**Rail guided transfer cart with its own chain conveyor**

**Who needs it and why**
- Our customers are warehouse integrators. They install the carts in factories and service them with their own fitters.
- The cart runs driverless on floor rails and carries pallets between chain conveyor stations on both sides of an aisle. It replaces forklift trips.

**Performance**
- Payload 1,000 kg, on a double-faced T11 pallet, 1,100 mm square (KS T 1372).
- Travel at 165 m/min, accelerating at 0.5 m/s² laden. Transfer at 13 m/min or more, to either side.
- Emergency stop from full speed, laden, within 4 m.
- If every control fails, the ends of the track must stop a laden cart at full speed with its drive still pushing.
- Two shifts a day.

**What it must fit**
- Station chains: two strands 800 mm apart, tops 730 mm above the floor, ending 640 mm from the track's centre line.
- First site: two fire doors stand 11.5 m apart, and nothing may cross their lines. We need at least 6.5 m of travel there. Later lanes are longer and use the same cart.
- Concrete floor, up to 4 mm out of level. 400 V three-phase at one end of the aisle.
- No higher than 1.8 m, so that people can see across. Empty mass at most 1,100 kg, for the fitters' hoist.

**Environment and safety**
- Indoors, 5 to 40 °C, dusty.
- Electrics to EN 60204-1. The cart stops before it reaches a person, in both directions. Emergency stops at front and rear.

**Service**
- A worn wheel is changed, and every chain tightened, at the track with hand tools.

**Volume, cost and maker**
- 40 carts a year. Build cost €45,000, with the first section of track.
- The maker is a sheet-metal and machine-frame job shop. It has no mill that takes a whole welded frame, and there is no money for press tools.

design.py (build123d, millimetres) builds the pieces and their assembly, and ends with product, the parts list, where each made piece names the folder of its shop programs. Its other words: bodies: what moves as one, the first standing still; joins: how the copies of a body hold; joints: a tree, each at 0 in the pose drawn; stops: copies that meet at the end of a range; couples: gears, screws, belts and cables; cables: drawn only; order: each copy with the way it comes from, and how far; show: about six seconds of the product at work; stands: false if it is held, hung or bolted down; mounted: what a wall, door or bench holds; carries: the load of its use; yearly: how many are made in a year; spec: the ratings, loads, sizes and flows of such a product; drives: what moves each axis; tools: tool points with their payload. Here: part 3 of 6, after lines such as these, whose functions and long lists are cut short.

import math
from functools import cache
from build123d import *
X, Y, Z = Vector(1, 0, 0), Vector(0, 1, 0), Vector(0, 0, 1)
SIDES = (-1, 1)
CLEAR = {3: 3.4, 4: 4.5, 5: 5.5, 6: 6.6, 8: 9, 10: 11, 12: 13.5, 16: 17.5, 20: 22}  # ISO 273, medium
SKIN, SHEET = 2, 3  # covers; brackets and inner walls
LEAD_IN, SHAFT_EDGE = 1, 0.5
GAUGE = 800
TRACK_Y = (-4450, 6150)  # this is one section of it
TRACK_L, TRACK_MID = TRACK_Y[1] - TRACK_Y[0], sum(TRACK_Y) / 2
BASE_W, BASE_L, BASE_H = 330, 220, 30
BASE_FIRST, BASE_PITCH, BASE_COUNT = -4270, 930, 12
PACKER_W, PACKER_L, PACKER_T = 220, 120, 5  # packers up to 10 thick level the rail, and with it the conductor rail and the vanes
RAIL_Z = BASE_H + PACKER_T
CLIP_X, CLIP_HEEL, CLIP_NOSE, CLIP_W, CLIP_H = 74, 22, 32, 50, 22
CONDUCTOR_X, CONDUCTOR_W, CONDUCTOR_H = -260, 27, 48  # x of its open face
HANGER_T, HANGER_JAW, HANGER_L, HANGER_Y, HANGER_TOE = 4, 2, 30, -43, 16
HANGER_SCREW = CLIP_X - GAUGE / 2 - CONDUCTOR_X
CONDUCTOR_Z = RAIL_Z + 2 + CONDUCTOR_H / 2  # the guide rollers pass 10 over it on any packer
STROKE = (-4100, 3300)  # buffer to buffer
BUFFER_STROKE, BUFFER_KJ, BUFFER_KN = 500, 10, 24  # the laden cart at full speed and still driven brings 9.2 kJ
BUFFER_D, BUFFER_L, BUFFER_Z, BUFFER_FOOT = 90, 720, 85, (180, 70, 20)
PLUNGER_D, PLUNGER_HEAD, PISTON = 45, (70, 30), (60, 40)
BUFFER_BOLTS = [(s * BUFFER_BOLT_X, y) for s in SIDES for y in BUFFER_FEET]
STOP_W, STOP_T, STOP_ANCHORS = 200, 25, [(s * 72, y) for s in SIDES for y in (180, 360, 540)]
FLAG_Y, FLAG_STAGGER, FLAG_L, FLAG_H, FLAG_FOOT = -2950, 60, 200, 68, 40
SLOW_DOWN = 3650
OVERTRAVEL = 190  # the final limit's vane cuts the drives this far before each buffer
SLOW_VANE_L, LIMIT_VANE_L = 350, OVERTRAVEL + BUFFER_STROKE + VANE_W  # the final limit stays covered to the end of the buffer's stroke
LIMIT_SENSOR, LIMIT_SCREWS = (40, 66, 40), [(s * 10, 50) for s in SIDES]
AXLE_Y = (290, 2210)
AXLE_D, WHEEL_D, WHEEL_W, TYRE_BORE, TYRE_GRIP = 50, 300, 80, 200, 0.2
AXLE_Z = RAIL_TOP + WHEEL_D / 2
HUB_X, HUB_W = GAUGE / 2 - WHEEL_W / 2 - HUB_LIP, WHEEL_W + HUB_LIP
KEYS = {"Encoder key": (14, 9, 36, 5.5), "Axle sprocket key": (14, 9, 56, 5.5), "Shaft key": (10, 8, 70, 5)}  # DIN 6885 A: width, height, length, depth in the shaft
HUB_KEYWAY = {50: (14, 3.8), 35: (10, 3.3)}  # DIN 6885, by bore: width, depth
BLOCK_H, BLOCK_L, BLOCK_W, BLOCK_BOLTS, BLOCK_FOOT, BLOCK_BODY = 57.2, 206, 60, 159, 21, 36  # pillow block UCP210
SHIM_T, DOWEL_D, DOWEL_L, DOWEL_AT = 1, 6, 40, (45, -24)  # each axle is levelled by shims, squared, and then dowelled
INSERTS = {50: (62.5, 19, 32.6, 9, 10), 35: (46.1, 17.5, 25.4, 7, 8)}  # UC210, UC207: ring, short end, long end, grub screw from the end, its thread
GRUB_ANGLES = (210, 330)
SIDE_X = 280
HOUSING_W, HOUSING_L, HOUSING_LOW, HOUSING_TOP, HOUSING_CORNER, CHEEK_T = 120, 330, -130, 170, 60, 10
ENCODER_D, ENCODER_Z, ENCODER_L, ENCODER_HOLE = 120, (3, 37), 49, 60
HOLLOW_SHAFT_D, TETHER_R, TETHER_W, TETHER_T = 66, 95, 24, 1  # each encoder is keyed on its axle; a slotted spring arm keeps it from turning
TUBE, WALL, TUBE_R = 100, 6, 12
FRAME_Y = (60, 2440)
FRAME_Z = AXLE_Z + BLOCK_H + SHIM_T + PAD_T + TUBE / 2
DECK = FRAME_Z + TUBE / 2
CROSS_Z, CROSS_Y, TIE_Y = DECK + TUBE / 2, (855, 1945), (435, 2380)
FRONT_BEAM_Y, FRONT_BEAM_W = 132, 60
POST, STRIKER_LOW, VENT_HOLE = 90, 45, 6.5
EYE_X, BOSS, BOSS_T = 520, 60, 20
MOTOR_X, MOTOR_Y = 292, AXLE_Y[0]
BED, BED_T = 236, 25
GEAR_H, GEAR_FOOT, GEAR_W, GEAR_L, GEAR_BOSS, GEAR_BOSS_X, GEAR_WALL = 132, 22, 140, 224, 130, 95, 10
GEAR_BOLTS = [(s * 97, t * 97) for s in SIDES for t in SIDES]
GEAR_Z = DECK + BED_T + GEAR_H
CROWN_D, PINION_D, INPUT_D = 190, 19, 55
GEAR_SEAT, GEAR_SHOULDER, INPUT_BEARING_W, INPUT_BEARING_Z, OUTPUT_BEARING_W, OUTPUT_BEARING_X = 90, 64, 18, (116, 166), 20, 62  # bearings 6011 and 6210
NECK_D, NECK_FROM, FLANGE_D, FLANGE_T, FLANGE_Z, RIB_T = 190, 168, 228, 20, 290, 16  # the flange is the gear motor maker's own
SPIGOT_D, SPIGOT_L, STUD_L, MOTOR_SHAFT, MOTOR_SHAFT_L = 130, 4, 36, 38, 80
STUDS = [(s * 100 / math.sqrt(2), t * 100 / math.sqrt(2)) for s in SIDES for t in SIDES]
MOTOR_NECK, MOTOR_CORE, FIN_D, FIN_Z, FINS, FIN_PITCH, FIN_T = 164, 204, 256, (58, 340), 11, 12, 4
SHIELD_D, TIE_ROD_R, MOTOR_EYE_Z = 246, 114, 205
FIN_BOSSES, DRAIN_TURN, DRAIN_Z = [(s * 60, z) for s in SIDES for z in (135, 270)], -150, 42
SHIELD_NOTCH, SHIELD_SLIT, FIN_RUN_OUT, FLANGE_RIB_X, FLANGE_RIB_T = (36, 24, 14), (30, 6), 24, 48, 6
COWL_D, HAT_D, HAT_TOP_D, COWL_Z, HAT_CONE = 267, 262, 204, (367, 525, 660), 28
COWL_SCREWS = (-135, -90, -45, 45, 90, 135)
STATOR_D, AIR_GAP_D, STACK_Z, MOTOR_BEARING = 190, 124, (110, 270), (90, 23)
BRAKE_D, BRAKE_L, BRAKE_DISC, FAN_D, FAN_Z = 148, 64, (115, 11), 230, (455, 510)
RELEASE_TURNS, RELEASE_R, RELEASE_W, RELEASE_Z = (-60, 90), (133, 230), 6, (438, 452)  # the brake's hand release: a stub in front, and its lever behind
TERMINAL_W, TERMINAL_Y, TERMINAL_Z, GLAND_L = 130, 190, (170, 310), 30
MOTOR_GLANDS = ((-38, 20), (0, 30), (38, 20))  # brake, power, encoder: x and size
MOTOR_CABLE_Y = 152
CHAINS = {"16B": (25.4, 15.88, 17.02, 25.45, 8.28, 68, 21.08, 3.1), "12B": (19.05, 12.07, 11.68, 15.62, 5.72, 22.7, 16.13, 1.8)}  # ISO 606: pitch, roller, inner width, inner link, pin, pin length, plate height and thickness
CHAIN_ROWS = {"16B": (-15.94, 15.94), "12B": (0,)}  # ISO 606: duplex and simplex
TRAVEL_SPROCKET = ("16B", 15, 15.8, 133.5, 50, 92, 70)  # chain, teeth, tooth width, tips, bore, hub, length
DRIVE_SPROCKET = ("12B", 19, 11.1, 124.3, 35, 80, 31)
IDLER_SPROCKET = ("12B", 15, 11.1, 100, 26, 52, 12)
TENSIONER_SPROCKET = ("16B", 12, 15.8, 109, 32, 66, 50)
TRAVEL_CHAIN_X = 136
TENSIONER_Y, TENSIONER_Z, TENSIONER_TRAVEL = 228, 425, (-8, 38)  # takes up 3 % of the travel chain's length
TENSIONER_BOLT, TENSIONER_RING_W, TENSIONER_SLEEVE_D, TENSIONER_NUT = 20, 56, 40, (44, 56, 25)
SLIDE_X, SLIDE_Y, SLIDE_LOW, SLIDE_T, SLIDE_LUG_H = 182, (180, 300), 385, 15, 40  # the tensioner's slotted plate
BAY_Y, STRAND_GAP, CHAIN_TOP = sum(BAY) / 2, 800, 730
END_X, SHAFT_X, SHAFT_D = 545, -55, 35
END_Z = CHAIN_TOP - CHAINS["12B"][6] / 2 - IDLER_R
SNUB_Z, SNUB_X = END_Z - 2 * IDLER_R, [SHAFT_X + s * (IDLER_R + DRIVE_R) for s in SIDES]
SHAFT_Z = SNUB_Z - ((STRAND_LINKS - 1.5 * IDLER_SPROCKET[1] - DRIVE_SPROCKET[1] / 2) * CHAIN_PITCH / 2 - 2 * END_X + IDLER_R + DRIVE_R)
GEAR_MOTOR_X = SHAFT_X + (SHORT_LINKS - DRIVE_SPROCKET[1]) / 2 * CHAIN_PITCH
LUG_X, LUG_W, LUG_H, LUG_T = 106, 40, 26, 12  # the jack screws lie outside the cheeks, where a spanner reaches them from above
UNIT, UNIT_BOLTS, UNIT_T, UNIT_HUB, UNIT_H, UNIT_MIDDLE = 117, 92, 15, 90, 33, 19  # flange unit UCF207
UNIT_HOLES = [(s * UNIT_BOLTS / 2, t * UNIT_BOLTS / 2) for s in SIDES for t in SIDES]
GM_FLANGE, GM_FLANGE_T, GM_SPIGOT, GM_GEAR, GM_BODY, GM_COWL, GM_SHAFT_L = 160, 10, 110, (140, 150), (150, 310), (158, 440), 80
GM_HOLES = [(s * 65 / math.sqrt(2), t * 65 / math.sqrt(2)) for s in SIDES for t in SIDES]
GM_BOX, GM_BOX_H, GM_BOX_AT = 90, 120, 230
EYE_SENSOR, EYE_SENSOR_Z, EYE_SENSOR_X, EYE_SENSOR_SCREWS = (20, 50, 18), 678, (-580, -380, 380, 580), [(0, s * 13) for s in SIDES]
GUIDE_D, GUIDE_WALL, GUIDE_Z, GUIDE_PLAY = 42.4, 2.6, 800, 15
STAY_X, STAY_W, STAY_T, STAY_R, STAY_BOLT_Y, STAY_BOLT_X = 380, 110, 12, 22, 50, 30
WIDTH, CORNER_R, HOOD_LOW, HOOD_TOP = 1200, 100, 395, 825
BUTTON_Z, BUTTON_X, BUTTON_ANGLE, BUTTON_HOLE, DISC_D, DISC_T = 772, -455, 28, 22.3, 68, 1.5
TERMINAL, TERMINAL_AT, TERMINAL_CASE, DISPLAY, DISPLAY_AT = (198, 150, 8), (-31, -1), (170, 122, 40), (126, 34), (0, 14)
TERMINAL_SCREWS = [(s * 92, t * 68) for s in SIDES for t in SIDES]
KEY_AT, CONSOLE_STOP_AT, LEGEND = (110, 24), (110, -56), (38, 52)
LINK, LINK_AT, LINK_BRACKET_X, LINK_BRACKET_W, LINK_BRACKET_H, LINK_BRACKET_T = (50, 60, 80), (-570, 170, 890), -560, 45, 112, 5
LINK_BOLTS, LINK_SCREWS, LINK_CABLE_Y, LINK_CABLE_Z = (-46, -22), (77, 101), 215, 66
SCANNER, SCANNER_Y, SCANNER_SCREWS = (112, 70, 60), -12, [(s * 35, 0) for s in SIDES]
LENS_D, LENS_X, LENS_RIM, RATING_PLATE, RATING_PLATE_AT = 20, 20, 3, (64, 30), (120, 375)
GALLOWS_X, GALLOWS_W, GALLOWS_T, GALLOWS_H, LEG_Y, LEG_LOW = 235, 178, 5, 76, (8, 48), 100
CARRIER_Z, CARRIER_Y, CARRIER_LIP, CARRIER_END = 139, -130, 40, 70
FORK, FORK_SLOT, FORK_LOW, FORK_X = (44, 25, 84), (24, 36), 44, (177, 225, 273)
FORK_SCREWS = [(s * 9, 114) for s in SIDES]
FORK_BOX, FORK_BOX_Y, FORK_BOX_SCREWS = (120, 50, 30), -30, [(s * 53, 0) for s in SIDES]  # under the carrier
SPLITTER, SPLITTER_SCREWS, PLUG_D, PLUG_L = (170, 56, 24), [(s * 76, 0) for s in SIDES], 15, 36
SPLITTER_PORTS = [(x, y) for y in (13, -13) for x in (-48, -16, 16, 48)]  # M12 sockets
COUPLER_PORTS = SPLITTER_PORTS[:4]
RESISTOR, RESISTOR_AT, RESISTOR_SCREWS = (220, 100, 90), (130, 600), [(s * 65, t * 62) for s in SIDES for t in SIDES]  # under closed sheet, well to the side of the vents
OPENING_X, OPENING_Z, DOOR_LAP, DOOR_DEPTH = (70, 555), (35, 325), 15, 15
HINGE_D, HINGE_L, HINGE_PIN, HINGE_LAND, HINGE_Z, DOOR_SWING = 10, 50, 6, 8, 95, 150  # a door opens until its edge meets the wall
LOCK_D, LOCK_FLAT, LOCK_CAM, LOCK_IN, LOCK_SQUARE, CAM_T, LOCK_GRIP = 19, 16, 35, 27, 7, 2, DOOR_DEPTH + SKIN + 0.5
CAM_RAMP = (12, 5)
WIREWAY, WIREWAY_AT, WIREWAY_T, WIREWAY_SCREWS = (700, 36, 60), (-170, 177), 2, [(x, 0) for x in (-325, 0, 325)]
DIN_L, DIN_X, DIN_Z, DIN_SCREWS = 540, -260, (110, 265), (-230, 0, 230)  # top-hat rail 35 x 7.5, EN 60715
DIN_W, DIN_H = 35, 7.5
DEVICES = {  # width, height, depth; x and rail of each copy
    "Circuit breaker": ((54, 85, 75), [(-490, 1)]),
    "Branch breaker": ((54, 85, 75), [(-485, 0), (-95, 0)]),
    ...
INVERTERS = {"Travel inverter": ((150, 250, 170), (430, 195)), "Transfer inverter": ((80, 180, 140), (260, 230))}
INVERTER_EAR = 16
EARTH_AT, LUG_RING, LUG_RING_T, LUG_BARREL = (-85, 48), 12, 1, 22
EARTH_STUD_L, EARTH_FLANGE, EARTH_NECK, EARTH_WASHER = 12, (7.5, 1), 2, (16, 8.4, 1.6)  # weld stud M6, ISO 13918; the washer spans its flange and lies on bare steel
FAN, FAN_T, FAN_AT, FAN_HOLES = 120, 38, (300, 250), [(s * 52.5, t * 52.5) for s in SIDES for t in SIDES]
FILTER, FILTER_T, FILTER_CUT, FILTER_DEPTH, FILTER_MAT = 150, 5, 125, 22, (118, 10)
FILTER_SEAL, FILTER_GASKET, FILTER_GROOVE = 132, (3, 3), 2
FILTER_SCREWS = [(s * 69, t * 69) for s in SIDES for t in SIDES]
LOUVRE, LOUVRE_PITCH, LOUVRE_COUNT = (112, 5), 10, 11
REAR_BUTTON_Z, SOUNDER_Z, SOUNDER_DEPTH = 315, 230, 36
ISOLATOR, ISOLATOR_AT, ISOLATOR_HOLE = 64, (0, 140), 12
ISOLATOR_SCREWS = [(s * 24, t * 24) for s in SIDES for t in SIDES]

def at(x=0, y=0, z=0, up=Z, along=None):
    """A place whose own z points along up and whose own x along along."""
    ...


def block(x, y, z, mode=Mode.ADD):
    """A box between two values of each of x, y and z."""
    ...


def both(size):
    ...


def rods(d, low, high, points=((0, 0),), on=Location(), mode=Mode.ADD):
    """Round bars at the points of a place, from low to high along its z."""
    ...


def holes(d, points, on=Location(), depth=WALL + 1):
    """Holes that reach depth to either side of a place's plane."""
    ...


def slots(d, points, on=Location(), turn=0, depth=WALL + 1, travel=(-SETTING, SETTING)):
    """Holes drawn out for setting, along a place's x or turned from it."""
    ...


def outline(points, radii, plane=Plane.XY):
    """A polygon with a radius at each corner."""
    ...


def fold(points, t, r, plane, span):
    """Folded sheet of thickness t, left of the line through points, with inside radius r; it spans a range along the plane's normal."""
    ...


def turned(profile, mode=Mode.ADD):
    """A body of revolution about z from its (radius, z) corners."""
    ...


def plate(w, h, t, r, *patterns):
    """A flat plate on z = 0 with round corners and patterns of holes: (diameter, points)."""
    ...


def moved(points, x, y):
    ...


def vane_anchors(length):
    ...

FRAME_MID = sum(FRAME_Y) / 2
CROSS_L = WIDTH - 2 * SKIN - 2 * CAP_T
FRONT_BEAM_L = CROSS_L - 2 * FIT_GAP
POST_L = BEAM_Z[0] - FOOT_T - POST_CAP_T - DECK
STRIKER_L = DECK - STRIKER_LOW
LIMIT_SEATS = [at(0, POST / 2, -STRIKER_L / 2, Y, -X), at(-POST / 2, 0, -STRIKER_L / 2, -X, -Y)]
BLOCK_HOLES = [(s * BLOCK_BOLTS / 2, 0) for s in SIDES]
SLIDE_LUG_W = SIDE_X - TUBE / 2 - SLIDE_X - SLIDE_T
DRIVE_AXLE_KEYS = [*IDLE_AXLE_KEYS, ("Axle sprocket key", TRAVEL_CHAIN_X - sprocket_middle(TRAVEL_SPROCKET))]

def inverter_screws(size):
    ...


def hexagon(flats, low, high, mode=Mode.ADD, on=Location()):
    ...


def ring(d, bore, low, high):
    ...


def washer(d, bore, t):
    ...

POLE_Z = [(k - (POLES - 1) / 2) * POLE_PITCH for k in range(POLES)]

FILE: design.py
def make_pillow_block():
    """With its outer ring; the axle lies along z and the foot faces +y."""
    r = BLOCK_H - 0.4
    with BuildPart() as part:
        with BuildSketch(Plane.XZ.offset(-BLOCK_H)):
            RectangleRounded(BLOCK_L, BLOCK_W, 18)
            with Locations(*BLOCK_HOLES):
                SlotOverall(25, 20, mode=Mode.SUBTRACT)
        extrude(amount=BLOCK_FOOT)
        with BuildSketch():
            Circle(r)
            Polygon((r, 0), (1.06 * r, BLOCK_H - 5), (-1.06 * r, BLOCK_H - 5), (-r, 0), align=None)
        extrude(amount=BLOCK_BODY / 2, both=True)
        holes(INSERTS[AXLE_D][0] + 0.1, [(0, 0)], depth=BLOCK_W)
        for s in SIDES:
            rods(84, s * 11, s * BLOCK_BODY / 2, mode=Mode.SUBTRACT)  # the seals lie deep
        holes(DOWEL_D, [DOWEL_AT], at(0, BLOCK_H, 0, Y), BLOCK_FOOT)  # reamed with its pad
        rods(6, r - 3, r + 8, on=Rot(0, 0, 60) * at(up=-Y))  # grease nipple
    return part.part


def make_dowel():
    with BuildPart() as part:
        rods(DOWEL_D, 0, DOWEL_L)
        chamfer(part.edges().filter_by(GeomType.CIRCLE), DOWEL_D / 10)
    return part.part


def grub_places(d):
    """Where the grub screws of a bearing insert touch the shaft."""
    _, _, long, end, _ = INSERTS[d]
    return [Rot(0, 0, a) * at(d / 2, 0, long - end, X) for a in GRUB_ANGLES]


def make_bearing_insert(d):
    rim, short, long, _, grub = INSERTS[d]
    with BuildPart() as part:
        add(ring(rim, d, -short, long))
        for place in grub_places(d):
            holes(grub, [(0, 0)], place, 10)
    return part.part


def make_flange_unit():
    with BuildPart() as part:
        add(plate(UNIT, UNIT, UNIT_T, (UNIT - UNIT_BOLTS) / 2, (14, UNIT_HOLES)))
        turned([(0, UNIT_T), (UNIT_HUB / 2, UNIT_T), (0.46 * UNIT_HUB, UNIT_H), (0, UNIT_H)])
        holes(INSERTS[SHAFT_D][0] + 0.1, [(0, 0)], depth=UNIT_H)
        holes(68, [(0, 0)], at(z=UNIT_H), 5)
        holes(UNIT_HUB, [(0, 0)], depth=5)
        rods(6, UNIT_HUB / 2 - 6, UNIT_HUB / 2 + 8, on=at(0, 0, UNIT_H - 8, Y))  # grease nipple
    return part.part


def set_screw_place(size):
    """Where a sprocket's set screw touches the shaft, opposite the key."""
    return at(-size[4] / 2, 0, size[6] / 2, -X)


def make_sprocket(size, keyed=True):
    """ISO 606 teeth, centred on z = 0; a tooth gap and the keyway lie at +x."""
    chain, teeth, t, tips, bore, hub, length = size
    pitch, roller = CHAINS[chain][:2]
    r, seat, half = pitch / 2 / math.sin(math.pi / teeth), 0.51 * roller, math.radians(70 - 45 / teeth)
    rows = CHAIN_ROWS[chain]
    root, side, face = tips / 2 - pitch / 2, 0.13 * pitch, rows[0] - t / 2
    end = (r - seat * math.cos(half), seat * math.sin(half))
    tip = (tips / 2 * math.cos(0.92 * math.pi / teeth), tips / 2 * math.sin(0.92 * math.pi / teeth))
    with BuildSketch() as gap:
        with BuildLine():
            ThreePointArc(end, (r - seat, 0), (end[0], -end[1]))
            Polyline(end, tip, (tips / 2 + 2, tip[1]), (tips / 2 + 2, -tip[1]), (tip[0], -tip[1]), (end[0], -end[1]))
        make_face()
    with BuildPart() as part:
        rim = [(hub / 2, -t / 2), (root, -t / 2), (tips / 2, side - t / 2), (tips / 2, t / 2 - side), (root, t / 2), (hub / 2, t / 2)]
        turned([(bore / 2, face), *[p for z in rows for p in moved(rim, 0, z)][1:], (hub / 2, face + length), (bore / 2, face + length)])
        with BuildSketch():
            with PolarLocations(0, teeth):
                add(gap.sketch)
        extrude(amount=-face, both=True, mode=Mode.SUBTRACT)
        if keyed:
            w, depth = HUB_KEYWAY[bore]
            block((0, bore / 2 + depth), both(w), both(2 * length), Mode.SUBTRACT)
            rods(8, -2, hub / 2, on=set_screw_place(size), mode=Mode.SUBTRACT)
    return part.part


def chain_run(chain, wheels):
    """The pins of a closed chain round wheels (x, y, teeth, 1 or -1 for the way round), and on each wheel the direction of a seated roller.
    The first pin lies under the first wheel, at its keyway."""
    pitch = CHAINS[chain][0]
    circles = [(Vector(x, y), way * pitch / 2 / math.sin(math.pi / teeth), teeth) for x, y, teeth, way in wheels]
    pairs = list(zip(circles, circles[1:] + circles[:1]))
    heads = [math.atan2((b - a).Y, (b - a).X) - math.asin((s - r) / (b - a).length) for (a, r, _), (b, s, _) in pairs]
    spot = lambda centre, r, head: centre + Vector(math.sin(head), -math.cos(head)) * r
    legs = []
    for k, ((a, r, teeth), (b, s, _)) in enumerate(pairs):
        wrap = math.copysign((math.copysign(1, r) * (heads[k] - heads[k - 1])) % math.tau, r)
        legs.append((abs(wrap) * teeth / math.tau, lambda f, a=a, r=r, h=heads[k - 1], w=wrap: spot(a, r, h + f * w)))
        p, q = spot(a, r, heads[k]), spot(b, s, heads[k])
        legs.append(((q - p).length / pitch, lambda f, p=p, q=q: p + (q - p) * f))
    total = sum(length for length, _ in legs)
    count, start, pins, seats = 2 * round(total / 2), (-heads[-1] % math.tau) * wheels[0][2] / math.tau - 1e-6, [], {}
    for n in range(count):
        run, k = (start + n * total / count) % total, 0
        while run > legs[k][0]:
            run, k = run - legs[k][0], k + 1
        pins.append(legs[k][1](run / legs[k][0]))
        if k % 2 == 0:
            seats.setdefault(k // 2, (pins[-1] - circles[k // 2][0]).normalized())
    return pins, seats


TRAVEL_PINS, TRAVEL_SEATS = chain_run("16B", [(0, z, TRAVEL_SPROCKET[1], 1) for z in (0, GEAR_Z - AXLE_Z)] + [(TENSIONER_Y - MOTOR_Y, TENSIONER_Z - AXLE_Z, TENSIONER_SPROCKET[1], -1)])
SHORT_PINS, SHORT_SEATS = chain_run("12B", [(x, 0, DRIVE_SPROCKET[1], 1) for x in (0, GEAR_MOTOR_X - SHAFT_X)])
IDLERS = [(SNUB_X[1], SNUB_Z, -1), (END_X, END_Z, 1), (-END_X, END_Z, 1), (SNUB_X[0], SNUB_Z, -1)]
STRAND_PINS, STRAND_SEATS = chain_run("12B", [(0, 0, DRIVE_SPROCKET[1], 1), *[(x - SHAFT_X, z - SHAFT_Z, IDLER_SPROCKET[1], way) for x, z, way in IDLERS]])


def make_chain(chain, pins):
    """A closed roller chain, centred on z = 0."""
    pitch, roller, inner, link, pin, pin_l, high, t = CHAINS[chain]
    links = [Location((p + q) / 2, math.degrees(math.atan2((q - p).Y, (q - p).X))) for p, q in zip(pins, pins[1:] + pins[:1])]
    with BuildPart() as part:
        for first, low, thick in ((0, inner / 2, (link - inner) / 2), (1, link / 2 + 0.05, t)):
            with BuildSketch() as plates:
                with Locations(*links[first::2]):
                    SlotCenterToCenter(pitch, high)
            for z in [row + z for row in CHAIN_ROWS[chain] for z in (low, -low - thick)]:
                extrude(Pos(0, 0, z) * plates.sketch, amount=thick, dir=Z, clean=False)
        points = [(p.X, p.Y) for p in pins]
        rods(pin, -pin_l / 2, pin_l / 2, points)
        for row in CHAIN_ROWS[chain]:
            rods(roller, *both(inner - 0.2), points, Pos(0, 0, row))
    return part.part


def make_tensioner_ring():
    """The inner rings of its bearings with their spacer sleeve, as one body"""
    with BuildPart() as part:
        rods(TENSIONER_SPROCKET[4] - 0.1, *both(TENSIONER_RING_W))
        rods(TENSIONER_SLEEVE_D, TRAVEL_CHAIN_X - SLIDE_X, -TENSIONER_RING_W / 2)
        holes(TENSIONER_BOLT + 0.1, [(0, 0)], depth=TENSIONER_RING_W)
    return part.part


def make_gear_case():
    """Helical-bevel unit: the output lies along x through the origin, the motor stands on z."""
    under, w = FLANGE_Z - FLANGE_T, GEAR_WALL
    with BuildPart() as part:
        with BuildSketch(Plane.YZ):
            with Locations((0, 5)):
                RectangleRounded(GEAR_L, 2 * (GEAR_H - GEAR_FOOT) + 14, 45)
        extrude(amount=GEAR_W / 2, both=True)
        add(Pos(0, 0, -GEAR_H) * plate(BED, BED, GEAR_FOOT, 15, (CLEAR[16], GEAR_BOLTS)))
        rods(GEAR_BOSS, -GEAR_BOSS_X, GEAR_BOSS_X, on=at(up=X))
        turned([(0, NECK_FROM - 50), (GEAR_W / 2 - 4, NECK_FROM - 50), (NECK_D / 2, NECK_FROM), (NECK_D / 2, under - 8), (FLANGE_D / 2 - 2, under), (FLANGE_D / 2, under), (FLANGE_D / 2, FLANGE_Z), (0, FLANGE_Z)])
        for plane in (Plane.XZ, Plane.YZ):
            rib = [(NECK_D / 2 + 1, NECK_FROM), (NECK_D / 2 + 8, under - 40), (FLANGE_D / 2 - 1, under + 2)]
            extrude(outline(rib + [(-u, v) for u, v in rib[::-1]], 0, plane), amount=RIB_T / 2, both=True)
        rods(12, FLANGE_Z, FLANGE_Z + STUD_L, STUDS)
        rods(GEAR_L - 2 * w, w - GEAR_W / 2, GEAR_W / 2 - w, on=at(up=X), mode=Mode.SUBTRACT)
        rods(AXLE_D + 0.1, -GEAR_BOSS_X, GEAR_BOSS_X - w, on=at(up=X), mode=Mode.SUBTRACT)
        rods(GEAR_SEAT, *both(2 * (OUTPUT_BEARING_X + OUTPUT_BEARING_W)), on=at(up=X), mode=Mode.SUBTRACT)
        rods(INPUT_D + 0.1, 0, FLANGE_Z, mode=Mode.SUBTRACT)
        rods(GEAR_SEAT, INPUT_BEARING_Z[0], INPUT_BEARING_Z[1] + INPUT_BEARING_W, mode=Mode.SUBTRACT)
        rods(SPIGOT_D, NECK_FROM + 30, FLANGE_Z, mode=Mode.SUBTRACT)
        hexagon(22, GEAR_L / 2, GEAR_L / 2 + 10, on=at(0, 0, 40, -Y))  # oil level plug
    return part.part


def make_gear_output():
    """Shaft along z with its key at +x."""
    w, high, length, depth = KEYS["Axle sprocket key"]
    key_z = MOTOR_X - DRIVE_AXLE_KEYS[1][1]
    with BuildPart() as part:
        rods(AXLE_D, GEAR_WALL + 1 - GEAR_BOSS_X, key_z + length / 2 + 4)
        rods(GEAR_SHOULDER, *both(2 * OUTPUT_BEARING_X - 0.1))
        turned([(0, PINION_D), (CROWN_D / 2 - 30, PINION_D), (CROWN_D / 2 - 30, PINION_D / 2 + 0.5), (CROWN_D / 2, PINION_D / 2 + 0.5), (CROWN_D / 2, 34), (0, 34)])
        with BuildSketch(Plane((AXLE_D / 2 - depth, 0, key_z), Z, X)):
            SlotOverall(length, w)
        extrude(amount=high)
    return part.part


def make_gear_input():
    """The pinion, and the sleeve that takes the motor's shaft and key."""
    floor = FLANGE_Z - MOTOR_SHAFT_L - 2
    with BuildPart() as part:
        rods(PINION_D, CROWN_D / 2 - 30, GEAR_L / 2)
        rods(INPUT_D, GEAR_L / 2, FLANGE_Z - 12)
        rods(GEAR_SHOULDER, INPUT_BEARING_Z[0] + INPUT_BEARING_W + 0.05, INPUT_BEARING_Z[1] - 0.05)
        rods(MOTOR_SHAFT + 0.04, floor, FLANGE_Z, mode=Mode.SUBTRACT)
        block((0, MOTOR_SHAFT / 2 + 3.3), both(10), (floor, FLANGE_Z), Mode.SUBTRACT)
    return part.part


MOTOR_EYES = [at(s * FIN_D / 2, 0, MOTOR_EYE_Z, s * X, Vector(0, 1, 1).normalized()) for s in SIDES]

def make_motor_housing():
    """z = 0 is the flange's face."""
    low, top = FIN_Z
    with BuildPart() as part:
        with BuildSketch(Plane.XY.offset(low)):
            for turn in (0, 90):
                with Locations(Rot(0, 0, turn)):
                    with GridLocations(FIN_PITCH, 0, FINS, 1):
                        Rectangle(FIN_T, FIN_D)
            Circle(FIN_D / 2 + 4, mode=Mode.INTERSECT)
        extrude(amount=top - low)
        turned([(MOTOR_CORE / 2, low), (FIN_D / 2 + 5, low), (FIN_D / 2 + 5, low + FIN_RUN_OUT)], Mode.SUBTRACT)
        turned([(0, -SPIGOT_L), (SPIGOT_D / 2, -SPIGOT_L), (SPIGOT_D / 2, 0), (FLANGE_D / 2, 0), (FLANGE_D / 2, FLANGE_T), (MOTOR_NECK / 2, FLANGE_T), (MOTOR_NECK / 2, low - 10), (MOTOR_CORE / 2, low - 6),
                (MOTOR_CORE / 2, top + 4), (SHIELD_D / 2, top + 4), (SHIELD_D / 2, COWL_Z[0]), (0, COWL_Z[0])])
        for turn in range(45, 360, 90):  # tie rods and their lugs
            rods(9, low + 12, top + 6, [(TIE_ROD_R, 0)], Rot(0, 0, turn))
            for lug in ((low + 4, low + 60), (top - 36, top + 4)):
                rods(26, *lug, [(TIE_ROD_R - 5, 0)], Rot(0, 0, turn))
        rods(14, MOTOR_CORE / 2 - 22, FIN_D / 2 - 6, FIN_BOSSES, at(up=-Y))
        holes(8, FIN_BOSSES, at(0, -FIN_D / 2, 0, -Y), 20)
        for s in SIDES:  # ribs between the flange and the body
            block((s * FLANGE_RIB_X, s * (FLANGE_RIB_X + FLANGE_RIB_T)), both(MOTOR_NECK + 8), (FLANGE_T, low))
        hexagon(13, 0, MOTOR_CORE / 2 + 6, on=Rot(0, 0, DRAIN_TURN) * at(z=DRAIN_Z, up=X))  # drain plug
        for turn in COWL_SCREWS:
            with Locations(Rot(0, 0, turn)):
                block((SHIELD_D / 2 - 10, COWL_D / 2 - 0.5), both(24), (top + 6, COWL_Z[0]))
        wide, narrow, deep = SHIELD_NOTCH
        notch = [(-wide / 2, top + 4), (wide / 2, top + 4), (narrow / 2, COWL_Z[0]), (-narrow / 2, COWL_Z[0])]
        extrude(outline(notch, 0, Plane.XZ.offset(SHIELD_D / 2 - deep)), amount=2 * deep, dir=-Y, mode=Mode.SUBTRACT)
        block(both(narrow + FIN_T), (-SHIELD_D / 2, 0), (top - deep, top))  # pad under the notch
        for turn in range(45, 360, 90):  # air slits under the cowl's rim
            with Locations(Rot(0, 0, turn)):
                block((SHIELD_D / 2 - deep, COWL_D / 2), both(SHIELD_SLIT[0]), (COWL_Z[0] - 2 * SHIELD_SLIT[1], COWL_Z[0] - SHIELD_SLIT[1]), Mode.SUBTRACT)
        for eye in MOTOR_EYES:
            rods(30, -30, 0, on=eye)
            holes(10, [(0, 0)], eye, 22)
        block(both(TERMINAL_W), (MOTOR_CORE / 2 - 24, TERMINAL_Y), TERMINAL_Z)
        for x, d in MOTOR_GLANDS:
            rods(d, TERMINAL_Z[0] - GLAND_L, TERMINAL_Z[0], [(x, MOTOR_CABLE_Y)])
        rods(STATOR_D, low + 4, top - 4, mode=Mode.SUBTRACT)
        rods(MOTOR_BEARING[0], low - MOTOR_BEARING[1], top + MOTOR_BEARING[1] - 4, mode=Mode.SUBTRACT)
        holes(MOTOR_SHAFT + 1, [(0, 0)], depth=COWL_Z[0])
        holes(CLEAR[12], STUDS, depth=FLANGE_T)
    return part.part


def make_motor_stator():
    low, top = STACK_Z
    r, bore = STATOR_D / 2, AIR_GAP_D / 2
    with BuildPart() as part:
        turned([(bore, low), (bore + 4, low), (bore + 4, low - 36), (r - 8, low - 36), (r - 8, low), (r, low), (r, top), (r - 8, top), (r - 8, top + 36), (bore + 4, top + 36), (bore + 4, top), (bore, top)])
    return part.part


def make_motor_rotor():
    """Shaft, cage, brake disc and fan."""
    disc = COWL_Z[0] + BRAKE_DISC[1]
    with BuildPart() as part:
        rods(MOTOR_SHAFT, -MOTOR_SHAFT_L, FAN_Z[1])
        rods(12, FAN_Z[1], COWL_Z[1] + 30)
        rods(AIR_GAP_D - 0.8, *STACK_Z)
        block((0, MOTOR_SHAFT / 2 + 3), both(10), (5 - MOTOR_SHAFT_L, -15))
        rods(BRAKE_DISC[0], disc + 0.2, disc + BRAKE_DISC[1] - 0.2)
        rods(FAN_D, FAN_Z[0], FAN_Z[0] + 2)
        for turn in range(0, 360, 40):
            with Locations(Rot(0, 0, turn)):
                block((45, FAN_D / 2 - 2), both(2), FAN_Z)
    return part.part


def make_motor_brake():
    low, disc = COWL_Z[0], COWL_Z[0] + BRAKE_DISC[1]
    with BuildPart() as part:
        add(ring(BRAKE_D, MOTOR_SHAFT + 11, low, low + BRAKE_L))
        rods(BRAKE_DISC[0] + 4, disc, disc + BRAKE_DISC[1], mode=Mode.SUBTRACT)
        add(ring(BRAKE_D, BRAKE_D - 2 * RELEASE_W, low + BRAKE_L, RELEASE_Z[1]))  # yoke of the hand release
        for turn, reach in zip(RELEASE_TURNS, RELEASE_R):
            with Locations(Rot(0, 0, turn)):
                block((BRAKE_D / 2 - 2, reach), both(RELEASE_W), RELEASE_Z)
        rods(22, RELEASE_R[1] - 60, RELEASE_R[1] + 2, on=Rot(0, 0, RELEASE_TURNS[1]) * at(z=sum(RELEASE_Z) / 2, up=X))  # grip
    return part.part


def make_motor_encoder():
    with BuildPart() as part:
        rods(58, COWL_Z[1], COWL_Z[1] + 50)
        holes(12.1, [(0, 0)], at(z=COWL_Z[1]), 32)
    return part.part


def air_slots(z, radii):
    with BuildSketch(Plane.XY.offset(z)) as slots:
        for r in radii:
            with PolarLocations(r, 12):
                SlotOverall(0.4 * r, 9, rotation=90)
    extrude(slots.sketch, amount=-SHEET, mode=Mode.SUBTRACT)


def cowl_slot(d, turn, z):
    """An upright slot in a cowl's wall."""
    with BuildSketch(Plane(Rot(0, 0, turn) * at(d / 2, 0, z, X))) as slot:
        SlotOverall(32, 8, rotation=90)
    extrude(slot.sketch, amount=-SHEET, mode=Mode.SUBTRACT)


def make_motor_cowl():
    r, (low, top, _), t = COWL_D / 2, COWL_Z, 1.5
    with BuildPart() as part:
        turned([(r - t, low), (r, low), (r, top - 2), (r - 2, top), (8, top), (8, top - t), (r - t - 1, top - t), (r - t, top - t - 1)])
        air_slots(top, (55, 75, 95, 113))
        for turn in RELEASE_TURNS:
            cowl_slot(COWL_D, turn, top - 75)
        for turn in COWL_SCREWS:
            rods(10, -1, 3, on=Rot(0, 0, turn) * at(r, 0, low + 8, X))
    return part.part


def make_motor_hat():
    r, (_, low, top), t, end = HAT_D / 2, COWL_Z, 1.5, HAT_TOP_D / 2
    with BuildPart() as part:
        wall = [(r - t, low), (r, low), (r, top - HAT_CONE), (end, top), (0, top), (0, top - t), (end - 1, top - t), (r - t, top - HAT_CONE - 1)]
        revolve(outline(wall, [0, 0, 12, 12, 0, 0, 11, 11], Plane.XZ), Axis.Z)
        air_slots(top, (42, 62, 82))
        cowl_slot(HAT_D, -137, low + 26)
        for turn in (-92, 28, 148):
            rods(10, -1, 3, on=Rot(0, 0, turn) * at(r, 0, low + 14, X))
    return part.part


def make_gear_motor_case():
    """z = 0 is the flange's face; the terminal box stands at +y."""
    with BuildPart() as part:
        with BuildSketch(Plane.XY.offset(GM_GEAR[1])):
            with PolarLocations(0, 12):
                Rectangle(GM_BODY[0], 4)
        extrude(amount=GM_BODY[1] - GM_GEAR[1])
        turned([(0, -3), (GM_SPIGOT / 2, -3), (GM_SPIGOT / 2, 0), (GM_FLANGE / 2, 0), (GM_FLANGE / 2, GM_FLANGE_T), (45, GM_FLANGE_T), (45, 50), (GM_GEAR[0] / 2, 65), (GM_GEAR[0] / 2, GM_GEAR[1]),
                (62, GM_GEAR[1]), (62, GM_BODY[1]), (GM_COWL[0] / 2, GM_BODY[1]), (GM_COWL[0] / 2, GM_COWL[1] - 15), (GM_COWL[0] / 2 - 15, GM_COWL[1]), (0, GM_COWL[1])])
        block(both(GM_BOX), (40, GM_BOX_H), (GM_BOX_AT - GM_BOX / 2, GM_BOX_AT + GM_BOX / 2))
        rods(22, GM_BOX_AT, GM_BOX_AT + GM_BOX / 2 + GLAND_L, [(0, GM_BOX_H - 20)])
        air_slots(GM_COWL[1], (30, 50))
        holes(SHAFT_D + 0.1, [(0, 0)], depth=100)
        holes(CLEAR[8], GM_HOLES, depth=GM_FLANGE_T)
    return part.part


def make_gear_motor_output():
    """Its free end points along +z, its key to +x."""
    w, high, length, depth = KEYS["Shaft key"]
    with BuildPart() as part:
        rods(SHAFT_D, -99, GM_SHAFT_L)
        with BuildSketch(Plane((SHAFT_D / 2 - depth, 0, GM_SHAFT_L / 2), Z, X)):
            SlotOverall(length, w)
        extrude(amount=high)
    return part.part


def make_tube_plug():
    with BuildPart() as part:
        rods(GUIDE_D, 0, 5)
        fillet(part.edges().group_by(Axis.Z)[-1], 3)
        add(ring(GUIDE_D - 2 * GUIDE_WALL + 0.08, GUIDE_D - 10, -14, 0))
    return part.part


def make_axle_encoder():
    """z = 0 is the outer cheek's face, on which only its tether lies."""
    with BuildPart() as part:
        rods(ENCODER_D, *ENCODER_Z)
        chamfer(part.edges().group_by(Axis.Z)[-1], 3)
        rods(PLUG_D, 0, ENCODER_D / 2 + 20, on=at(0, 0, sum(ENCODER_Z) / 2, -X))
        block(both(TETHER_W), (ENCODER_HOLE / 2 + 5, TETHER_R + 14), (0, TETHER_T))
        block(both(TETHER_W), (ENCODER_HOLE / 2 + 5, ENCODER_D / 2 - 12), (0, ENCODER_Z[0]))
        slots(CLEAR[6], [(0, TETHER_R)], turn=90)
        holes(HOLLOW_SHAFT_D + 0.1, [(0, 0)], depth=ENCODER_L)
    return part.part


ENCODER_SET_SCREW = at(AXLE_D / 2, 0, (ENCODER_Z[1] + ENCODER_L) / 2, X)


def make_encoder_shaft():
    """The key at -y drives it; the set screw only keeps it in its place."""
    w, depth = HUB_KEYWAY[AXLE_D]
    with BuildPart() as part:
        add(ring(HOLLOW_SHAFT_D, AXLE_D + 0.02, ENCODER_Z[0], ENCODER_L))
        block(both(w), (-AXLE_D / 2 - depth, 0), (0, ENCODER_L), Mode.SUBTRACT)
        rods(5, -1, HOLLOW_SHAFT_D / 2, on=ENCODER_SET_SCREW, mode=Mode.SUBTRACT)
    return part.part


def make_stop_button_body():
    with BuildPart() as part:
        turned([(0, -16), (11, -16), (11, 0), (14.8, 0), (14.8, 10), (13.8, 11), (9, 11), (9, 20), (0, 20)])
    return part.part


def make_stop_button_head():
    with BuildPart() as part:
        rods(40, 20, 39)
        fillet(part.edges().group_by(Axis.Z)[-1], 9.5)
        fillet(part.edges().group_by(Axis.Z)[0], 1.5)
    return part.part


def make_key_switch():
    with BuildPart() as part:
        turned([(0, -16), (11, -16), (11, 0), (15, 0), (15, 8), (14, 9), (9.5, 9), (9.5, 12), (0, 12)])
        block(both(2), both(9), (4, 12), Mode.SUBTRACT)
    return part.part


def make_sounder():
    with BuildPart() as part:
        turned([(0, -SOUNDER_DEPTH), (10, -SOUNDER_DEPTH), (10, -16), (11, -16), (11, 0), (22, 0), (22, 24), (0, 24)])
        fillet(part.edges().group_by(Axis.Z)[-1], 10)
    return part.part


def make_ring_nut():
    with BuildPart() as part:
        add(ring(29, 22, 0, 6))
        with PolarLocations(14.5, 12):
            Cylinder(1.4, 12, mode=Mode.SUBTRACT)
    return part.part


def make_contact_block():
    """It clips on the end of a control's barrel."""
    with BuildPart() as part:
        block(both(29.5), both(29.5), (-19, -12))
        holes(22, [(0, 0)], depth=16)
        for s in SIDES:
            block((s * 0.2, s * 9.8), both(38), (-47, -19))
        holes(6, [(s * 5, t * 14) for s in SIDES for t in SIDES], at(z=-47), 1)
    return part.part


def make_key_legend():
    with BuildPart() as part:
        with Locations((0, 8)):
            add(plate(*LEGEND, DISC_T, 3))
        holes(BUTTON_HOLE, [(0, 0)])
    return part.part


def make_operator_terminal():
    w, h, t = TERMINAL
    with BuildPart() as part:
        add(plate(w, h, t, 5))
        block(both(TERMINAL_CASE[0]), both(TERMINAL_CASE[1]), (-TERMINAL_CASE[2], 0))
        with Locations((*DISPLAY_AT, t)):
            Box(*DISPLAY, 2, mode=Mode.SUBTRACT)
        with Locations((0, -18, t)):  # function keys
            with GridLocations(24, 0, 7, 1):
                Box(18, 10, 2)
        with Locations((0, -48, t)):  # keypad
            with GridLocations(18, 18, 9, 2):
                Box(13, 13, 2)
        holes(4, TERMINAL_SCREWS, depth=t - 1)
    return part.part


def pane(w, h):
    return plate(w, h, 1, 0.5)


def make_optical_link():
    """z = 0 is its back, y = 0 its underside."""
    w, deep, high = LINK
    with BuildPart() as part:
        block(both(w), (0, high), (0, deep))
        fillet(part.edges().filter_by(Axis.Z), 4)
        holes(4, [(0, z - LINK_AT[2] + HOOD_TOP) for z in LINK_SCREWS], depth=13)
        rods(12, -12, 0, [(LINK_BRACKET_X - LINK_AT[0], LINK_CABLE_Z)])
    return part.part


LENSES = [at(s * LENS_X, SCANNER_Y - SCANNER[1] / 2, SCANNER[2] / 2, -Y) for s in SIDES]


def make_obstacle_scanner():
    w, deep, high = SCANNER
    with BuildPart() as part:
        block(both(w), (SCANNER_Y - deep / 2, SCANNER_Y + deep / 2), (0, high))
        fillet(part.edges().filter_by(Axis.Z), 6)
        for lens in LENSES:
            add(lens * washer(LENS_D + 2 * LENS_RIM, LENS_D, LENS_RIM))
        holes(4, SCANNER_SCREWS, depth=10)
    return part.part


def make_obstacle_lens():
    with BuildPart() as part:
        rods(LENS_D, 0, LENS_RIM)
        fillet(part.edges().group_by(Axis.Z)[-1], 2)
    return part.part


def make_fork_sensor():
    """y = 0 is its front, z = 0 the tips of its fork."""
    w, deep, high = FORK
    with BuildPart() as part:
        block(both(w), (0, deep), (0, high))
        block(both(FORK_SLOT[0]), (0, deep), (0, FORK_SLOT[1]), Mode.SUBTRACT)
        chamfer(part.edges().filter_by(Axis.Y).group_by(Axis.Z)[0], 2)
        holes(CLEAR[4], moved(FORK_SCREWS, 0, -FORK_LOW), at(up=-Y), deep)
    return part.part


def make_fork_lamp():
    with BuildPart() as part:
        rods(9, 0, 4)
        fillet(part.edges().group_by(Axis.Z)[-1], 3)
    return part.part


def make_eye_sensor():
    w, high, deep = EYE_SENSOR
    with BuildPart() as part:
        block(both(w), both(high), (0, deep))
        rods(12, 0, 2, on=at(0, high / 2, deep / 2, Y))  # lens
        holes(CLEAR[4], EYE_SENSOR_SCREWS, depth=deep)
    return part.part


def make_splitter():
    """An eight-port M12 distribution box with its plugs in."""
    w, h, t = SPLITTER
    with BuildPart() as part:
        add(plate(w, h, t, 8, (CLEAR[4], SPLITTER_SCREWS)))
        rods(PLUG_D, t, t + PLUG_L, SPLITTER_PORTS)
        rods(20, 0, h / 2 + 20, on=at(0, 0, t / 2, -Y))
    return part.part


def make_coupler_strip():
    """Four separate M12 couplers with their plugs in: the hood's leads come in at the front and go on from the underside."""
    w, h, t = SPLITTER
    with BuildPart() as part:
        add(plate(w, h, t, 8, (CLEAR[4], SPLITTER_SCREWS)))
        rods(PLUG_D, t, t + PLUG_L, COUPLER_PORTS)
        rods(PLUG_D, 0, h / 2 + PLUG_L, [(x, 0) for x, _ in COUPLER_PORTS], at(0, 0, t / 2, -Y))
    return part.part


def make_fork_box():
    with BuildPart() as part:
        add(plate(*FORK_BOX, 5))
        holes(4, FORK_BOX_SCREWS, depth=10)
    return part.part


def make_braking_resistor():
    w, high, deep = RESISTOR
    with BuildPart() as part:
        add(plate(w, high + 44, SHEET, 4, (CLEAR[6], RESISTOR_SCREWS)))
        block(both(w), both(high), (0, deep))
        with Locations((0, 0, deep)):
            with GridLocations(16, 0, 12, 1):
                Box(6, high - 20, 6, mode=Mode.SUBTRACT)
        rods(20, 0, w / 2 + 20, on=at(0, 0, deep / 2, X))
    return part.part


def make_din_rail():
    half = DIN_W / 2
    right = [(13.5, 0), (13.5, DIN_H - 1), (half, DIN_H - 1), (half, DIN_H), (12.5, DIN_H), (12.5, 1)]
    with BuildPart() as part:
        extrude(outline(right + [(-u, v) for u, v in right[::-1]], 0, Plane.YZ), amount=DIN_L / 2, both=True)
        holes(CLEAR[4], [(x, 0) for x in DIN_SCREWS])
    return part.part


def make_wiring_duct():
    (length, w, deep), t = WIREWAY, WIREWAY_T
    right = [(w / 2, 0), (w / 2, deep), (w / 2 - 2 * t, deep), (w / 2 - t, deep - 2 * t), (w / 2 - t, t)]
    with BuildPart() as part:
        extrude(outline(right + [(-u, v) for u, v in right[::-1]], 0, Plane.YZ), amount=length / 2, both=True)
        with Locations((0, 0, deep)):
            with GridLocations(25, 0, length // 25 - 1, 1):
                Box(8, w, 1.5 * deep, mode=Mode.SUBTRACT)
        holes(CLEAR[4], WIREWAY_SCREWS)
    return part.part


def make_device(name):
    """Switchgear that snaps on a top-hat rail; z = 0 is the mounting plate."""
    (w, high, deep), half = DEVICES[name][0], DIN_W / 2
    claw = [(half + 0.2, DIN_H - 4), (half - 0.6, DIN_H - 1), (half + 0.2, DIN_H - 1), (half + 0.2, DIN_H)]
    with BuildPart() as part:
        block(both(w), both(high), (DIN_H - 4, deep - 12))
        block(both(w), both(high - 36), (deep - 12, deep))
        extrude(outline(claw + [(-u, v) for u, v in claw[::-1]], 0, Plane.YZ), amount=w / 2, both=True, mode=Mode.SUBTRACT)
        with Locations((0, 0, deep - 12)):  # terminal screws
            with GridLocations(12, high - 18, int(w / 14), 2):
                Cylinder(3, 4, mode=Mode.SUBTRACT)
    return part.part


def make_inverter(name):
    size = w, high, deep = INVERTERS[name][0]
    with BuildPart() as part:
        add(plate(w, high + 2 * INVERTER_EAR, SHEET, 4, (CLEAR[4], inverter_screws(size))))
        block(both(w), both(high), (50, deep))
        with Locations((0, 0, 26)):  # heat sink
            with GridLocations(12, 0, int(w / 12), 1):
                Box(3, high, 50)
        block(both(60), (high / 2 - 80, high / 2 - 20), (deep, deep + 4))  # keypad
    return part.part


def make_earth_lug():
    """Its barrel points along +x."""
    with BuildPart() as part:
        rods(LUG_RING, 0, LUG_RING_T)
        block((0, LUG_BARREL / 2 + 1), both(5), (0, LUG_RING_T))
        rods(6, LUG_BARREL / 2, LUG_BARREL, on=at(0, 0, 3.2, X))
        holes(6.4, [(0, 0)])
    return part.part


def make_earth_stud():
    with BuildPart() as part:
        rods(EARTH_FLANGE[0], 0, EARTH_FLANGE[1])
        rods(6, 0, EARTH_STUD_L)
        chamfer(part.edges().group_by(Axis.Z)[-1], SHAFT_EDGE)
    return part.part


def make_cabinet_fan():
    with BuildPart() as part:
        add(plate(FAN, FAN, FAN_T, 6, (CLEAR[4], FAN_HOLES), (FAN - 5, [(0, 0)])))
        rods(54, 0, FAN_T - 2)
        for turn in (45, 135):
            with Locations(Rot(0, 0, turn)):
                block(both(FAN), both(5), (0, 4))
        for turn in range(0, 360, 72):
            with Locations(Rot(0, 0, turn) * Pos(38, 0, FAN_T / 2 + 1) * Rot(35, 0, 0)):
                Box(30, 30, 1.5)
    return part.part


def make_air_filter():
    """z = 0 lies on the cabinet's outside; its louvres fall outward, toward -y."""
    with BuildPart() as part:
        add(plate(FILTER, FILTER, FILTER_T, 4, (CLEAR[4], FILTER_SCREWS)))
        add(Pos(0, 0, -FILTER_DEPTH) * plate(FILTER_CUT - 1, FILTER_CUT - 1, FILTER_DEPTH, 2))
        block(both(FILTER_MAT[0]), both(FILTER_MAT[0]), (-FILTER_MAT[1], 0), Mode.SUBTRACT)
        rods(FAN - 8, -FILTER_DEPTH, 0, mode=Mode.SUBTRACT)
        add(Pos(0, 0, FILTER_GROOVE) * make_gasket(FILTER_SEAL, FILTER_SEAL, FILTER_GASKET), mode=Mode.SUBTRACT)
        with GridLocations(0, LOUVRE_PITCH, 1, LOUVRE_COUNT):
            with Locations(Pos(0, 0, FILTER_T / 2) * Rot(45, 0, 0)):
                Box(*LOUVRE, 3 * FILTER_T, mode=Mode.SUBTRACT)
        holes(4, FAN_HOLES, at(z=-FILTER_DEPTH), 10)
    return part.part


def make_gasket(w, h, strip, screws=()):
    """A frame of foam strip that hangs from z = 0, at its free height."""
    with BuildPart() as part:
        block(both(w), both(h), (-strip[1], 0))
        block(both(w - 2 * strip[0]), both(h - 2 * strip[0]), (-strip[1], 0), Mode.SUBTRACT)
        if screws:
            holes(CLEAR[6], screws)
    return part.part


def make_isolator_body():
    with BuildPart() as part:
        add(plate(ISOLATOR - 6, ISOLATOR - 6, 48, 3))
        holes(4, ISOLATOR_SCREWS, depth=12)
    return part.part


def make_isolator_handle():
    with BuildPart() as part:
        add(plate(ISOLATOR, ISOLATOR, 6, 4, (CLEAR[4], ISOLATOR_SCREWS)))
        rods(38, 6, 12)
        block(both(10), both(44), (12, 26))
        add(ring(54, 48, 6, 24))
        holes(8, [(s * 12, 17) for s in SIDES], at(up=X), ISOLATOR)  # padlocks pass through collar and knob when it is off
        rods(ISOLATOR_HOLE - 4, -SKIN, 0)
    return part.part


def make_hinge_lower():
    with BuildPart() as part:
        rods(HINGE_D, -HINGE_L / 2, 0)
        block(both(HINGE_LAND), (-HINGE_D / 2, 0), (-HINGE_L / 2, 0))
        rods(HINGE_PIN, 0, 18)
    return part.part


def make_hinge_upper():
    with BuildPart() as part:
        rods(HINGE_D, 0, HINGE_L / 2)
        block(both(HINGE_LAND), (-HINGE_D / 2, 0), (0, HINGE_L / 2))
        holes(HINGE_PIN + 0.1, [(0, 0)], depth=19)
    return part.part


def make_lock_barrel():
    with BuildPart() as part:
        rods(LOCK_D, 0.2 - LOCK_GRIP, 0)
        block(both(LOCK_D), both(LOCK_FLAT), (-2 * DOOR_DEPTH, 0), Mode.INTERSECT)
        rods(23, 0, 2.5)
        holes(13.1, [(0, 0)], depth=2 * DOOR_DEPTH)
    return part.part


def make_lock_nut():
    with BuildPart() as part:
        hexagon(22, 0, 3)
        holes(LOCK_D, [(0, 0)])
    return part.part


def make_lock_plug():
    with BuildPart() as part:
        rods(13, -LOCK_GRIP, 2.5)
        block(both(LOCK_SQUARE), both(LOCK_SQUARE), (0.2 - LOCK_GRIP - CAM_T, 0))
        block(both(7.5), both(2), (-6, 2.5), Mode.SUBTRACT)
        holes(5, [(0, 0)], at(z=-LOCK_GRIP), 10)
    return part.part


def make_lock_cam():
    """Drawn locked: it lies behind the cabinet's wall, at -x."""
    with BuildPart() as part:
        with BuildSketch():
            with Locations((4 - LOCK_CAM / 2, 0)):
                RectangleRounded(LOCK_CAM + 8, LOCK_FLAT, 5)
            Rectangle(LOCK_SQUARE + 0.1, LOCK_SQUARE + 0.1, mode=Mode.SUBTRACT)
        extrude(amount=CAM_T)
        half, (run, rise) = LOCK_FLAT / 2, CAM_RAMP  # its ramps draw the door on to its gasket
        fold([(-half - run, -rise), (-half, 0), (half, 0), (half + run, -rise)], CAM_T, CAM_T, Plane.YZ, (-LOCK_CAM, -LOCK_IN + 2))
    return part.part


# Where each copy stands

def pattern(places, points, z=0, flip=False):
    """Places at the points of each place, z above it; flipped, they point the other way."""
    return [place * at(x, y, z, -Z if flip else Z) for place in places for x, y in points]


def lifted(places, z):
    return [place * Pos(0, 0, z) for place in places]


def behind(screws, grip):
    """Places for nuts on the far side of what these screws pass."""
    return pattern(screws, [(0, 0)], -grip, True)


def shims(screws, way):
    """Places for shims behind the skin that these screws pass, pushed in along way."""
    return [at(*place.position, place.z_axis.direction, way.cross(place.z_axis.direction)) for place in behind(screws, SKIN)]


def in_plane(place, way):
    """A direction in a place's xy plane."""
    return place.x_axis.direction * way.X + place.y_axis.direction * way.Y


BASE_Y = [BASE_FIRST + k * BASE_PITCH for k in range(BASE_COUNT)]
CLIPS = [at(s * GAUGE / 2 + t * CLIP_X, y, RAIL_Z, along=-t * X) for s in SIDES for y in BASE_Y for t in SIDES]
HANGERS = [at(CONDUCTOR_X, y + HANGER_Y, CONDUCTOR_Z) for y in BASE_Y]
END_STOPS = [at(0, y + end + s * (POST / 2 + PLUNGER_HEAD[1] + BUFFER_STROKE), 0, along=s * X) for s, y, end in zip(SIDES, CROSS_Y, STROKE)]
FORK_Y = CARRIER_Y + GALLOWS_T
STRIKERS = [at(0, y, DECK - STRIKER_L / 2, along=-s * X) for s, y in zip(SIDES, CROSS_Y)]
LIMIT_SENSORS = [striker * seat for striker, seat in zip(STRIKERS, LIMIT_SEATS)]  # final limit, slow-down
LIMIT_VANES, SLOW_VANES = ([at(sensor.position.X, sensor.position.Y + end + s * (length / 2 - before), PACKER_T, along=way) for s, end in zip(SIDES, STROKE)]
                           for sensor, length, before, way in zip(lifted(LIMIT_SENSORS, LIMIT_SENSOR[2] / 2), (LIMIT_VANE_L, SLOW_VANE_L), (OVERTRAVEL, SLOW_DOWN), (X, -X)))
VANE_ANCHORS = pattern(LIMIT_VANES, vane_anchors(LIMIT_VANE_L), -PACKER_T) + pattern(SLOW_VANES, vane_anchors(SLOW_VANE_L), -PACKER_T)
BASES = [at(s * GAUGE / 2, y) for s in SIDES for y in BASE_Y]
TRACK = {
    "Base plate": BASES,
    "Rail packer": lifted(BASES, BASE_H),
    "Rail": [at(s * GAUGE / 2, TRACK_MID, RAIL_Z) for s in SIDES],
    "Rail clip": CLIPS,
    "Clip bolt": lifted(CLIPS, CLIP_H),
    "Conductor hanger": HANGERS,
    "Hanger screw": pattern(HANGERS, [(HANGER_SCREW, 0)], RAIL_Z + HANGER_T - CONDUCTOR_Z),
    "Conductor housing": [at(CONDUCTOR_X, TRACK_MID, CONDUCTOR_Z)],
    "Conductor bar": [at(CONDUCTOR_X, TRACK_MID, CONDUCTOR_Z + z) for z in POLE_Z],
    "Conductor end cap": [at(CONDUCTOR_X, TRACK_Y[0], CONDUCTOR_Z, -Z)],
    "Conductor feed": [at(CONDUCTOR_X, TRACK_Y[1], CONDUCTOR_Z)],
    "End stop": END_STOPS,
    "Buffer body": END_STOPS,
    "Buffer plunger": END_STOPS,
    "Buffer bolt": pattern(END_STOPS, BUFFER_BOLTS, STOP_T + BUFFER_FOOT[2]),
    "Vane anchor": VANE_ANCHORS,
    "Vane packer": [place * Rot(0, 0, -90) for place in VANE_ANCHORS],
    "Limit vane": LIMIT_VANES,
    "Slowdown vane": SLOW_VANES,
    "Vane nut": lifted(VANE_ANCHORS, PACKER_T + SHEET),
    "Station flag": [at(x, FLAG_Y + k * FLAG_STAGGER) for k, x in enumerate(FORK_X)],
}
ANCHORED, VANES = ("Base plate", "End stop", "Station flag", "Vane anchor"), ("Limit vane", "Slowdown vane")

CORNERS = [(s, y) for y in AXLE_Y for s in SIDES]
STRANDS = [(BAY_Y + s * STRAND_GAP / 2, -s) for s in SIDES]  # y, and the way to the middle of the bay
POST_CAPS = [at(s * SIDE_X, y, DECK + POST_L) for y, _ in STRANDS for s in SIDES]
BOSSES = [at(s * EYE_X, y, DECK + TUBE) for y in CROSS_Y for s in SIDES]
CROSS_CAPS = [at(s * CROSS_L / 2, y, CROSS_Z, s * X) for s in SIDES for y in CROSS_Y]
FRONT_CAPS = [at(s * FRONT_BEAM_L / 2, FRONT_BEAM_Y, CROSS_Z, s * X) for s in SIDES]
CROSS_BEAMS = [at(0, y, CROSS_Z, along=-s * X) for s, y in zip(SIDES, CROSS_Y)]
BEARING_PADS = [at(s * SIDE_X, y, AXLE_Z + BLOCK_H + SHIM_T, along=s * Y) for s, y in CORNERS]
SLIDE = at(SLIDE_X, TENSIONER_Y, TENSIONER_Z, X)
SLIDE_LUG = at(SLIDE_X + SLIDE_T + SLIDE_LUG_W / 2, SLIDE_Y[0] + LUG_T, TENSIONER_Z, -Y)
FRAME = {
    "Left side beam": [at(-SIDE_X, FRAME_MID, FRAME_Z)],
    "Right side beam": [at(SIDE_X, FRAME_MID, FRAME_Z)],
    "Tie beam": [at(0, y, FRAME_Z) for y in TIE_Y],
    "Front beam": [at(0, FRONT_BEAM_Y, CROSS_Z)],
    "Cross beam": CROSS_BEAMS,
    "Stay pad": pattern(CROSS_BEAMS, [(s * STAY_X, 0) for s in SIDES], TUBE / 2),
    "Striker": STRIKERS,
    "Conveyor post": lifted(POST_CAPS, -POST_L / 2),
    "Post cap": POST_CAPS,
    "Beam cap": CROSS_CAPS + [at(s * SIDE_X, y, FRAME_Z, t * Y) for s in SIDES for t, y in zip(SIDES, FRAME_Y)],
    "Front beam cap": FRONT_CAPS,
    "Bearing pad": BEARING_PADS,
    "Side pad": [at(s * (SIDE_X + TUBE / 2), y, FRAME_Z, s * X, s * Y) for s, y in CORNERS],
    "Lifting boss": BOSSES,
    "Gear bed": [at(MOTOR_X, MOTOR_Y, DECK)],
    "Tensioner plate": [SLIDE],
    "Tensioner lug": [SLIDE_LUG],
}

HOUSINGS = [at(s * GAUGE / 2, y, AXLE_Z, along=s * X) for s, y in CORNERS]
INNER_CHEEKS = [housing * at(-HOUSING_W / 2, 0, 0, X) for housing in HOUSINGS]
SCRAPERS = [at(s * GAUGE / 2, y + t * HOUSING_L / 2, AXLE_Z, t * Y, -t * X) for t, y in zip(SIDES, AXLE_Y) for s in SIDES]
AXLES = [at(0, y, AXLE_Z, -Z) for y in AXLE_Y]
WHEELS = [at(s * HUB_X, y, AXLE_Z, s * X, -Z) for s, y in CORNERS]
BLOCKS = [at(s * SIDE_X, y, AXLE_Z, s * X, s * Y) for s, y in CORNERS]
GUIDED = [at(-GAUGE / 2, y, 0, along=s * X) for s, y in CORNERS]
